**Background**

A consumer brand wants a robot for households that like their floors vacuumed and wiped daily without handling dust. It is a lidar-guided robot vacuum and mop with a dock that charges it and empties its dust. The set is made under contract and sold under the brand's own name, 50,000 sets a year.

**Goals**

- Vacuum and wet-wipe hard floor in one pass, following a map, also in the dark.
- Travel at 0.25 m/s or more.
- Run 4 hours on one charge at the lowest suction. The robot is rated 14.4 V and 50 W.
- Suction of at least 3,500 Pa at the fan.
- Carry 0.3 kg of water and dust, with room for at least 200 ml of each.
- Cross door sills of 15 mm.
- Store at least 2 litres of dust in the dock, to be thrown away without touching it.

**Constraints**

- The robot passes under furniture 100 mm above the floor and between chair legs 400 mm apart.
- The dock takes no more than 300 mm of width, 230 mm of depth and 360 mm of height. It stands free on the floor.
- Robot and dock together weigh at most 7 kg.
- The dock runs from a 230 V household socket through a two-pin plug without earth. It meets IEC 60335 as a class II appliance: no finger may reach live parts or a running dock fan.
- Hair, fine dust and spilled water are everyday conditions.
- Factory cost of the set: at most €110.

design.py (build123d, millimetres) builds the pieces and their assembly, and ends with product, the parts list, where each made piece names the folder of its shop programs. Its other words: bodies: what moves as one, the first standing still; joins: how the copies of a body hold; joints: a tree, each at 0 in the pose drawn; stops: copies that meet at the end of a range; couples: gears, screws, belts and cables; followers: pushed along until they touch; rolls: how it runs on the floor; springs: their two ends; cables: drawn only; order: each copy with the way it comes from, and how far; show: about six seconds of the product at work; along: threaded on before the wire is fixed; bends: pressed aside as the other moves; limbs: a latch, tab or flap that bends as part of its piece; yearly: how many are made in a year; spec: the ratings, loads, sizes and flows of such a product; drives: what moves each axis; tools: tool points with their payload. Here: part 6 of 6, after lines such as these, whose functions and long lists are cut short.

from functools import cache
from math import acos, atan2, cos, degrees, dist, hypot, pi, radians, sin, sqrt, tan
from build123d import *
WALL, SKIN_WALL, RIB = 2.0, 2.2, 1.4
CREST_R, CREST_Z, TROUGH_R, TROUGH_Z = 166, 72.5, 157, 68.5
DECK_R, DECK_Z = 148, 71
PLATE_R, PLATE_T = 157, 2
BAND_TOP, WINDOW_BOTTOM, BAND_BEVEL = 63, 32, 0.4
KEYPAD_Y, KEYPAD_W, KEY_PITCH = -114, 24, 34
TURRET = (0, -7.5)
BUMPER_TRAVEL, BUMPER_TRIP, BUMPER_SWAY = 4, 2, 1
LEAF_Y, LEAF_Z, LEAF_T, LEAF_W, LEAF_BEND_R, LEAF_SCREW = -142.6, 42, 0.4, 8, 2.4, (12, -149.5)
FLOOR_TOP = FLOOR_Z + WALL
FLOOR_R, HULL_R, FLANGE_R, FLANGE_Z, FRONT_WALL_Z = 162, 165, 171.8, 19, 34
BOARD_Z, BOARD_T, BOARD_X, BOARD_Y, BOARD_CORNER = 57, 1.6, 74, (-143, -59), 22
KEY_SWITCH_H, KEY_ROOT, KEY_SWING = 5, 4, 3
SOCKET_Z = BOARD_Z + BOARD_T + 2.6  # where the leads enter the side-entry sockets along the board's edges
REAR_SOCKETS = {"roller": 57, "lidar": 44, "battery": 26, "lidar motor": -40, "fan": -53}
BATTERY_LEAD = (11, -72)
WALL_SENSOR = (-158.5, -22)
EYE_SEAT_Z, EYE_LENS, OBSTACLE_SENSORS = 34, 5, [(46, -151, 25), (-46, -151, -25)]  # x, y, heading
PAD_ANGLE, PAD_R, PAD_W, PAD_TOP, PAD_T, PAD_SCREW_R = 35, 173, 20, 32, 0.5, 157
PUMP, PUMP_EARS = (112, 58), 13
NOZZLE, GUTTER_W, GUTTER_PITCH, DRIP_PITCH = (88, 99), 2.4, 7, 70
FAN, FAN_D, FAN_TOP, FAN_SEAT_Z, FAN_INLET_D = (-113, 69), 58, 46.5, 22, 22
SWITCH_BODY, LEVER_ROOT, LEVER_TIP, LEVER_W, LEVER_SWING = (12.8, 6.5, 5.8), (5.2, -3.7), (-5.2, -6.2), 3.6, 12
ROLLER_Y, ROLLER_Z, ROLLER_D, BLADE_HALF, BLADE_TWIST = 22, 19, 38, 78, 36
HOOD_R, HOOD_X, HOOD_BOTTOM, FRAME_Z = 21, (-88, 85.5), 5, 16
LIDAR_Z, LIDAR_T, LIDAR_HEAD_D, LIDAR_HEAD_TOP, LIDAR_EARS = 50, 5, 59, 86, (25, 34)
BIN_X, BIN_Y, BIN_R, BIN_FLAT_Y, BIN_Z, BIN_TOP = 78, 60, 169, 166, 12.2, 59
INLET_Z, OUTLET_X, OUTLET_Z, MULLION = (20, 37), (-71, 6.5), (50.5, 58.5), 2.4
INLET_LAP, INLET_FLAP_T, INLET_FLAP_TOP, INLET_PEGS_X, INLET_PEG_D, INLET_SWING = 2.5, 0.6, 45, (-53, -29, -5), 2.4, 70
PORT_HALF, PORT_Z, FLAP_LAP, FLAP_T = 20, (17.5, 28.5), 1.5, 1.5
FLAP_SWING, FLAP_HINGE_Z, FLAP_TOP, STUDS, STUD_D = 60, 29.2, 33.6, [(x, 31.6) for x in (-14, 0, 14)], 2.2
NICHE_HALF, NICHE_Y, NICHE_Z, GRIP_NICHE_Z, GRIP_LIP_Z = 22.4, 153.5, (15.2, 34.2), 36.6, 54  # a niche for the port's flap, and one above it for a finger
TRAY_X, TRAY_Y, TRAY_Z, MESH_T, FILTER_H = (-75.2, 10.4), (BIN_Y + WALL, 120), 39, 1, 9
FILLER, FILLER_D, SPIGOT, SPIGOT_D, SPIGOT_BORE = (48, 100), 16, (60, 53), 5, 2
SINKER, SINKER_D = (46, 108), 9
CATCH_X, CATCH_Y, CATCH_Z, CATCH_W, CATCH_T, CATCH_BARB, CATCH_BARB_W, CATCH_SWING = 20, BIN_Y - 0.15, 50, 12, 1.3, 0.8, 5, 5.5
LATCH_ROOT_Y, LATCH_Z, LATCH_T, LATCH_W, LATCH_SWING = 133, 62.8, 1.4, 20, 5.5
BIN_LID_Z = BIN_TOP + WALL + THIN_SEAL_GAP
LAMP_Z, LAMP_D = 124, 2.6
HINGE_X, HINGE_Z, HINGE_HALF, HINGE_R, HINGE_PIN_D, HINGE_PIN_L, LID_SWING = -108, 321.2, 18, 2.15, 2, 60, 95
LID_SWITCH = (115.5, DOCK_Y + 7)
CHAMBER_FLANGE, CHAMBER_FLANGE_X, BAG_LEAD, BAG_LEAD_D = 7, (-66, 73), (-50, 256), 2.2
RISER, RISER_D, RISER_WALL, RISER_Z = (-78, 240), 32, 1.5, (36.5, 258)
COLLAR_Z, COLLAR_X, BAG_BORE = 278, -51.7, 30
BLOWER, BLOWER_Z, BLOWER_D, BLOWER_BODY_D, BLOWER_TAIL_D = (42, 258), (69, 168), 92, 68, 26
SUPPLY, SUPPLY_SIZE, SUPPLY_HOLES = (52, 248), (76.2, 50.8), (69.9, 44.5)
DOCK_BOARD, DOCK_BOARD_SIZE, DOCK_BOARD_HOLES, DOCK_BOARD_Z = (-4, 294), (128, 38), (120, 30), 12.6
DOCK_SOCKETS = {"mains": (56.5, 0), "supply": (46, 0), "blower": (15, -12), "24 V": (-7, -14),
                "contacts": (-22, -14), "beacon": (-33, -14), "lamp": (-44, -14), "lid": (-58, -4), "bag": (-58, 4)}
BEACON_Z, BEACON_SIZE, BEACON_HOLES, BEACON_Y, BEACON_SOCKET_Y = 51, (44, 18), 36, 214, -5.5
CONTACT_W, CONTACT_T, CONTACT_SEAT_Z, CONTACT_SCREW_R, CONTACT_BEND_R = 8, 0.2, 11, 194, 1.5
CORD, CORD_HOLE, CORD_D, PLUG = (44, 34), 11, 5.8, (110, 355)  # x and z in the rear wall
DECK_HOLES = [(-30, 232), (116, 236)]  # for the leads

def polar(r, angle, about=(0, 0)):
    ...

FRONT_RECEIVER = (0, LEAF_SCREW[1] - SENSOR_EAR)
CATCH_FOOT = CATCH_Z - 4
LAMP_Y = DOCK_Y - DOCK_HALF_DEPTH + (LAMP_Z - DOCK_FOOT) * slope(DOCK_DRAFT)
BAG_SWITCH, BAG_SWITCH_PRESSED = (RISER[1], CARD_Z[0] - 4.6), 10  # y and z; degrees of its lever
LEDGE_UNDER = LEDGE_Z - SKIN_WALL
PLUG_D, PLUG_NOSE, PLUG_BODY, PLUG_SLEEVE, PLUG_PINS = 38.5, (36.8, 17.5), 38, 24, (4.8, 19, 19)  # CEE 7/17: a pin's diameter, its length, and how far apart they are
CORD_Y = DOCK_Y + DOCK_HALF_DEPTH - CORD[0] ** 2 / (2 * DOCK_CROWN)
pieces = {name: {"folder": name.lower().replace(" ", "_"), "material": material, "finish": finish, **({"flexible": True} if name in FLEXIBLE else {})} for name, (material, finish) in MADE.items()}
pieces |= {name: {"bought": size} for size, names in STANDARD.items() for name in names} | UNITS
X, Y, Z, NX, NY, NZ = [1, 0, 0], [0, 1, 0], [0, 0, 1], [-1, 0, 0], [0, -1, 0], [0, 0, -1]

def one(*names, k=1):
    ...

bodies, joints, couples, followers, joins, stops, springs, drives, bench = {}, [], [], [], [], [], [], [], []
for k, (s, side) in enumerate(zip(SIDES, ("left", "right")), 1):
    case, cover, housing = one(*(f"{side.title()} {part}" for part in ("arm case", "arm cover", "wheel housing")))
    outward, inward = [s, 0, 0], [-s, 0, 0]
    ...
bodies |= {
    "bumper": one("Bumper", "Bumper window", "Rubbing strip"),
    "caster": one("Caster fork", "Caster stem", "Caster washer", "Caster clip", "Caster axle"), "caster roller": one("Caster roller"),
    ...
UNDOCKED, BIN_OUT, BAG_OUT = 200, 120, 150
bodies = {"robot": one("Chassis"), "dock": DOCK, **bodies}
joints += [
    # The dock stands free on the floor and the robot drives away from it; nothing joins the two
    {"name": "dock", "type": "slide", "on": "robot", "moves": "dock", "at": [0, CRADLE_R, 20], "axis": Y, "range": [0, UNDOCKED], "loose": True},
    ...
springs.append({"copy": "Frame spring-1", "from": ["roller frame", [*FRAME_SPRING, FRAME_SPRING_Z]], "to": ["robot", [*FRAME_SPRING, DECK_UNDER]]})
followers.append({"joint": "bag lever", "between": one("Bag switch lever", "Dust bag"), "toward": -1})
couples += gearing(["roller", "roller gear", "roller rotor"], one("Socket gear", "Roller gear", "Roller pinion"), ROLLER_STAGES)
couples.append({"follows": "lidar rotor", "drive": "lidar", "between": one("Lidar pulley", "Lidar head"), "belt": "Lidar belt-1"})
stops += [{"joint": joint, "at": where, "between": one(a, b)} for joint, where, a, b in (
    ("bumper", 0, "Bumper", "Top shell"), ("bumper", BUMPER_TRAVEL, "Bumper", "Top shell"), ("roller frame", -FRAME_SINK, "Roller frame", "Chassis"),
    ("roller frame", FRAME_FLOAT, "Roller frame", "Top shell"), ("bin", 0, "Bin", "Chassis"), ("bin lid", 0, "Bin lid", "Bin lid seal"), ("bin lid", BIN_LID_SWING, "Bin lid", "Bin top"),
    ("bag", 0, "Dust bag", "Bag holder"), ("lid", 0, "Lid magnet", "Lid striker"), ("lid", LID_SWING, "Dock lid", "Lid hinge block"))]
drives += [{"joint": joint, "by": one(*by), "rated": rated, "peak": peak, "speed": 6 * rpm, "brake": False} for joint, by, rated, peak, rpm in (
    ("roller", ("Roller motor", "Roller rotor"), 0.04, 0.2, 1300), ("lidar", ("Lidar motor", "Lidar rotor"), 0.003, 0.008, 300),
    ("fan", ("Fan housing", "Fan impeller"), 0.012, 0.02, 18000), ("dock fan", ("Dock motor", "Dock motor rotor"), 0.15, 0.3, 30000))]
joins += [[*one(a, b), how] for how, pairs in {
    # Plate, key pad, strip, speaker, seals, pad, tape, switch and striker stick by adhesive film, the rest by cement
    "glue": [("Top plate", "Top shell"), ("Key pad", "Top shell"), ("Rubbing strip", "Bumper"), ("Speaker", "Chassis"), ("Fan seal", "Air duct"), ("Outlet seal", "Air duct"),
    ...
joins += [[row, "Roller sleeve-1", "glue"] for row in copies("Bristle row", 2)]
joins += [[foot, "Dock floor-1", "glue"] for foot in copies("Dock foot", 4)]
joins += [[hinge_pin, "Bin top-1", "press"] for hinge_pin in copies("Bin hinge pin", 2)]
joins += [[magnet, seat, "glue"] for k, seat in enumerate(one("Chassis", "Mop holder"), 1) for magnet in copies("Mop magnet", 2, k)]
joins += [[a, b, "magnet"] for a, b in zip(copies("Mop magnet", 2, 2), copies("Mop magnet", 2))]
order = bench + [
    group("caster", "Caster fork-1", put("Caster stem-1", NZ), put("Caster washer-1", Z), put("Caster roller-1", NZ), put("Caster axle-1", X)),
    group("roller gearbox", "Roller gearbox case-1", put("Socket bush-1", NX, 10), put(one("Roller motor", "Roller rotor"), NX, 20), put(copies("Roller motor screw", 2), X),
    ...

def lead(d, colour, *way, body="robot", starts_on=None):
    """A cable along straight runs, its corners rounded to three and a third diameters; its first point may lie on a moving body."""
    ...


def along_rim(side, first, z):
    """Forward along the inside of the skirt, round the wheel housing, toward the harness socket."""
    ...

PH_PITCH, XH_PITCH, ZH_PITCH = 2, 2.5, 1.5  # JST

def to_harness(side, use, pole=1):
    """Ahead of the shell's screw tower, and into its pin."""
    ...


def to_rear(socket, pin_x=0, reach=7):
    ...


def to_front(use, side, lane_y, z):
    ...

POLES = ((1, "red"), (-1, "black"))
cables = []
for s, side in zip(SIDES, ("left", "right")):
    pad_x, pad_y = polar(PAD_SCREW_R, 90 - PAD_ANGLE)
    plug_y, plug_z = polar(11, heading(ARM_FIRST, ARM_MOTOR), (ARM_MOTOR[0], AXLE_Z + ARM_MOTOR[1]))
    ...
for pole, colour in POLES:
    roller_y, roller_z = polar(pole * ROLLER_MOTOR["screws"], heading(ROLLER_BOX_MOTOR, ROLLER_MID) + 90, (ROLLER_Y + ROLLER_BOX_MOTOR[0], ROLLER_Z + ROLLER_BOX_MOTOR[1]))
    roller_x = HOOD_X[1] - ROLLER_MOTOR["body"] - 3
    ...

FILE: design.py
cables += [
    lead(1.4, "grey", (*WALL_SENSOR, WINDOW_BOTTOM + 10), (*WALL_SENSOR, 47.5), (-153, -36, 47.5), *along_rim(-1, -20, 47.5), *to_harness(-1, "wall")),
    lead(1.4, "grey", (*FRONT_RECEIVER, LEAF_Z + LEAF_T + 2 * EYE_LENS), (FRONT_RECEIVER[0], -155, SOCKET_Z - 1.5), *to_front("receiver", 1, -151.5, SOCKET_Z - 1.5)),
    lead(2, "grey", (TURRET[0] + 14, TURRET[1] - 12, LIDAR_Z - 2), (4, TURRET[1] - 12, LIDAR_Z - 3), (-32, TURRET[1] - 12, 40), (-32, -38, 40), (REAR_SOCKETS["lidar"] - 6, -38, 50), *to_rear("lidar", 0, 14)),
    *(lead(1, colour, (*polar(FAN_D / 2, -55, FAN), 39 + k), (-96, 15, 43 + k), (-76, -22, 51 + k), *to_rear("fan", 1.8 * k, 14)) for k, colour in ((0.6, "yellow"), (-0.6, "blue"))),
    # two leads and two pins share the current of each pole
    *(lead(1.3, colour, (BATTERY_LEAD[0] - 2.1 * k, BATTERY_LEAD[1] + 9, 54.5), (BATTERY_LEAD[0] - 2.1 * k, -49.7 + 1.7 * k, 54.5), *to_rear("battery", XH_PITCH * k, 9.3 + 1.7 * k))
      for k, colour in enumerate(("black", "black", "white", "red", "red"), -2)),
    # water: from the tank's floor up to its spigot, then pump and nozzle
    lead(SPIGOT_BORE, "clear silicone", (*SINKER, BIN_Z + WALL + 5), (*SINKER, 30), (SPIGOT[0], 80, SPIGOT[1]), (SPIGOT[0], BIN_Y - 5, SPIGOT[1]), body="bin"),
    lead(3.6, "clear silicone", (SPIGOT[0], BIN_Y - 19, SPIGOT[1]), (SPIGOT[0], -20, 56), (92, -20, 57), (92, PUMP[1] - 14, 57), (PUMP[0] - 4, PUMP[1], 57), (PUMP[0] - 4, PUMP[1], FLANGE_Z + 22)),
    lead(3.6, "clear silicone", (PUMP[0] + 4, PUMP[1], FLANGE_Z + 22), (PUMP[0] + 4, PUMP[1], 56), (*NOZZLE, 50), (*NOZZLE, FLOOR_TOP + 7))]


def to_dock_board(socket, pin=0, high=34):
    dx, dy = (0, pin) if socket in ("mains", "supply") else (pin, 0)
    x, y = DOCK_BOARD[0] + DOCK_SOCKETS[socket][0] + dx, DOCK_BOARD[1] + DOCK_SOCKETS[socket][1] + dy
    return [(x, y, high), (x, y, DOCK_BOARD_Z + BOARD_T + 8)]


# On the dock board's low-voltage sockets the plus is pin 1, toward -x; those of the two switches have an empty middle pin
contact_x, contact_y = polar(CONTACT_SCREW_R + 3, 90 - PAD_ANGLE)
cables += [
    lead(CORD_D, "white", (*PLUG, PLUG_D / 2), (PLUG[0] - 20, PLUG[1], PLUG_D / 2), (CORD[0], PLUG[1], CORD[1]), (CORD[0], CORD_Y - 8, CORD[1]), body="dock"),  # the cord is 1.5 m long
    lead(1.4, "red", (contact_x, contact_y, CONTACT_SEAT_Z + CONTACT_T), (100, 182, 14), (60, 206, 12), (12, 213, 19), (-28, 250, 32), *to_dock_board("contacts", -PH_PITCH / 2, 30), body="dock"),
    lead(1.4, "black", (-contact_x, contact_y, CONTACT_SEAT_Z + CONTACT_T), (-108, 182, 14), (-111, 245, 20), (-94, 268, 32), *to_dock_board("contacts", PH_PITCH / 2, 34), body="dock"),
    lead(2, "grey", (0, BEACON_Y + BOARD_T + 6, BEACON_Z + BEACON_SOCKET_Y), (0, 225.5, BEACON_Z + BEACON_SOCKET_Y), (-40, 256, 44), *to_dock_board("beacon", 0, 40), body="dock")]
for pole, colour in ((1, "brown"), (-1, "blue")):
    cables += [
        lead(2, colour, (CORD[0] + 1.2 * pole, CORD_Y - 8, CORD[1]), (CORD[0] + 1.2 * pole, 306, 35), *to_dock_board("mains", 4 * pole, 38), body="dock"),
        lead(1.6, colour, (SUPPLY[0] - 33, SUPPLY[1] - 4 + 2 * pole, DOCK_BOARD_Z + 11), (SUPPLY[0] - 33, SUPPLY[1] - 4 + 2 * pole, 38), *to_dock_board("supply", 5 * pole, 38), body="dock"),
        lead(2, colour, (BLOWER[0] + 2 * pole, BLOWER[1], BLOWER_Z[0]), (BLOWER[0] + 2 * pole, BLOWER[1], 42), *to_dock_board("blower", -4 * pole, 42), body="dock")]
for pole, colour in POLES:
    (x, y), (lid_x, lid_y) = DECK_HOLES
    bag_x = BAG_LEAD[0] + 0.55 * pole
    cables += [
        lead(1.4, colour, (SUPPLY[0] + 33, SUPPLY[1] - 4 + 2 * pole, DOCK_BOARD_Z + 11), (SUPPLY[0] + 33, SUPPLY[1] - 4 + 2 * pole, 43), (6, 244 + 2 * pole, 43), *to_dock_board("24 V", -pole * XH_PITCH / 2, 40 + 2 * pole), body="dock"),
        lead(1, colour, (1.25 * pole, LAMP_Y + 13.2, LAMP_Z), (1.25 * pole, 170, LAMP_Z), (x + pole, y, 118), (x + pole, y, 56), (-60 + pole, 266, 50), *to_dock_board("lamp", -pole * ZH_PITCH / 2, 42 - 2 * pole), body="dock"),
        lead(1, colour, (bag_x, BAG_SWITCH[0] + SWITCH_BODY[0] / 2, BAG_SWITCH[1]), (bag_x, BAG_LEAD[1], BAG_SWITCH[1]), (bag_x, BAG_LEAD[1], 160), (x + pole, y + 3, 125), (x + pole, y + 3, 62),
             *to_dock_board("bag", -pole * ZH_PITCH, 44 - 2 * pole), body="dock"),
        lead(1, colour, (LID_SWITCH[0] + 0.5, LID_SWITCH[1] + 2 * pole, LEDGE_UNDER - 6), (lid_x, lid_y + pole, 280), (lid_x, lid_y + pole, 52.5), (0, 246 + pole, 53), *to_dock_board("lid", -pole * PH_PITCH, 52 + pole), body="dock")]

product = {
    "name": "Lidar robot vacuum and mop with self-emptying dock",
    "yearly": 50000,
    "pieces": pieces, "bodies": bodies, "joins": joins, "joints": joints, "stops": stops, "couples": couples, "followers": followers,
    "springs": springs, "drives": drives, "order": order, "cables": cables,
    "tools": [{"on": "Bin-1", "at": [*SINKER, 35], "payload_kg": 0.3}],
    "limbs": [{"name": "latch", "of": "Bin latch-1", "box": [[-20, LATCH_ROOT_Y + 6, LATCH_Z - 1], [20, 172, CREST_Z + 1]], "at": [0, LATCH_ROOT_Y + 6, LATCH_Z + LATCH_T / 2], "axis": NX, "range": [0, LATCH_SWING]},
              {"name": "lid catch", "of": "Bin lid-1", "box": [[CATCH_X - CATCH_W / 2 - 1, BIN_Y - 5, CATCH_FOOT - 1], [CATCH_X + CATCH_W / 2 + 1, BIN_Y + 1, BIN_LID_Z - 0.1]],
               "at": [CATCH_X, CATCH_Y - CATCH_T / 2, BIN_LID_Z], "axis": NX, "range": [0, CATCH_SWING]},
              {"name": "port flap", "of": "Port flap-1", "box": [[-2 * PORT_HALF, 0, -1], [2 * PORT_HALF, FLAP_HINGE_Z, 2 * FLAP_T]], "at": [0, NICHE_Y + FLAP_T / 4, FLAP_HINGE_Z], "axis": X, "range": [0, FLAP_SWING]},
              {"name": "inlet flap", "of": "Inlet flap-1", "box": [[-BIN_X, 0, -1], [BIN_X, INLET_Z[1] + 0.5, 1 + INLET_FLAP_T]], "at": [0, TRAY_Y[0] + INLET_FLAP_T, INLET_Z[1] + 0.5], "axis": X, "range": [0, INLET_SWING]},
              *({"name": name, "of": "Key pad-1", "at": [0, KEYPAD_Y + s * KEY_ROOT, DECK_Z + PLATE_T / 2], "axis": [-s, 0, 0], "range": [0, KEY_SWING],
                 "box": [[-KEYPAD_W, KEYPAD_Y + min(s * KEY_ROOT, s * KEY_PITCH), BOARD_Z], [KEYPAD_W, KEYPAD_Y + max(s * KEY_ROOT, s * KEY_PITCH), DECK_Z + 2 * PLATE_T]]}
                for name, s in (("start key", 1), ("home key", -1)))],
    "bends": [one("Bumper spring", "Bumper"), one("Bumper spring", "Bumper window"),  # only the bumper's ribs press the leaves, which give way ahead of the window
              one("Inlet bellows", "Roller frame")],  # its front flange is cemented to the frame's mouth
    "rolls": {"along": NY, "wheels": [["left wheel", "Tyre-1"], ["right wheel", "Tyre-2"], ["caster roller", "Caster roller-1"]]},
    "show": [{"move": {"dock fan": 1800, "port flap": FLAP_SWING, "start key": KEY_SWING}, "seconds": 0.7, "steady": True},
             {"move": {"lidar": 360, "port flap": 0, "start key": 0}, "seconds": 0.5, "steady": True},
             {"move": {"roll": UNDOCKED, "dock": UNDOCKED, "left brush": 900, "right brush": 900, "roller": 2160, "lidar": 1440, "fan": 3600, "inlet flap": INLET_SWING}, "seconds": 3, "steady": True},
             {"move": {"lid": LID_SWING, "bumper": BUMPER_TRAVEL, "inlet flap": 0}, "seconds": 1}, {"move": {"lid": 0, "bumper": 0}, "seconds": 1}],
    # Volts, watts and hours are the robot's, the hours at the lowest suction; the dock takes 230 V and 800 W while it empties
    "spec": {"grams": 6000, "volts": 14.4, "watts": 50, "run_hours": 4,
             "flows": [{"of": "air", "in": [0, ROLLER_Y + 12, HOOD_BOTTOM], "out": [*polar(41, 200, FAN), 36], "open": {"inlet flap": INLET_SWING}, "bore": 6},
                       {"of": "air", "in": [0, NICHE_Y - 10, 24], "out": [COLLAR_X + 20, RISER[1], COLLAR_Z], "open": {"port flap": FLAP_SWING}, "bore": 8}]},
}
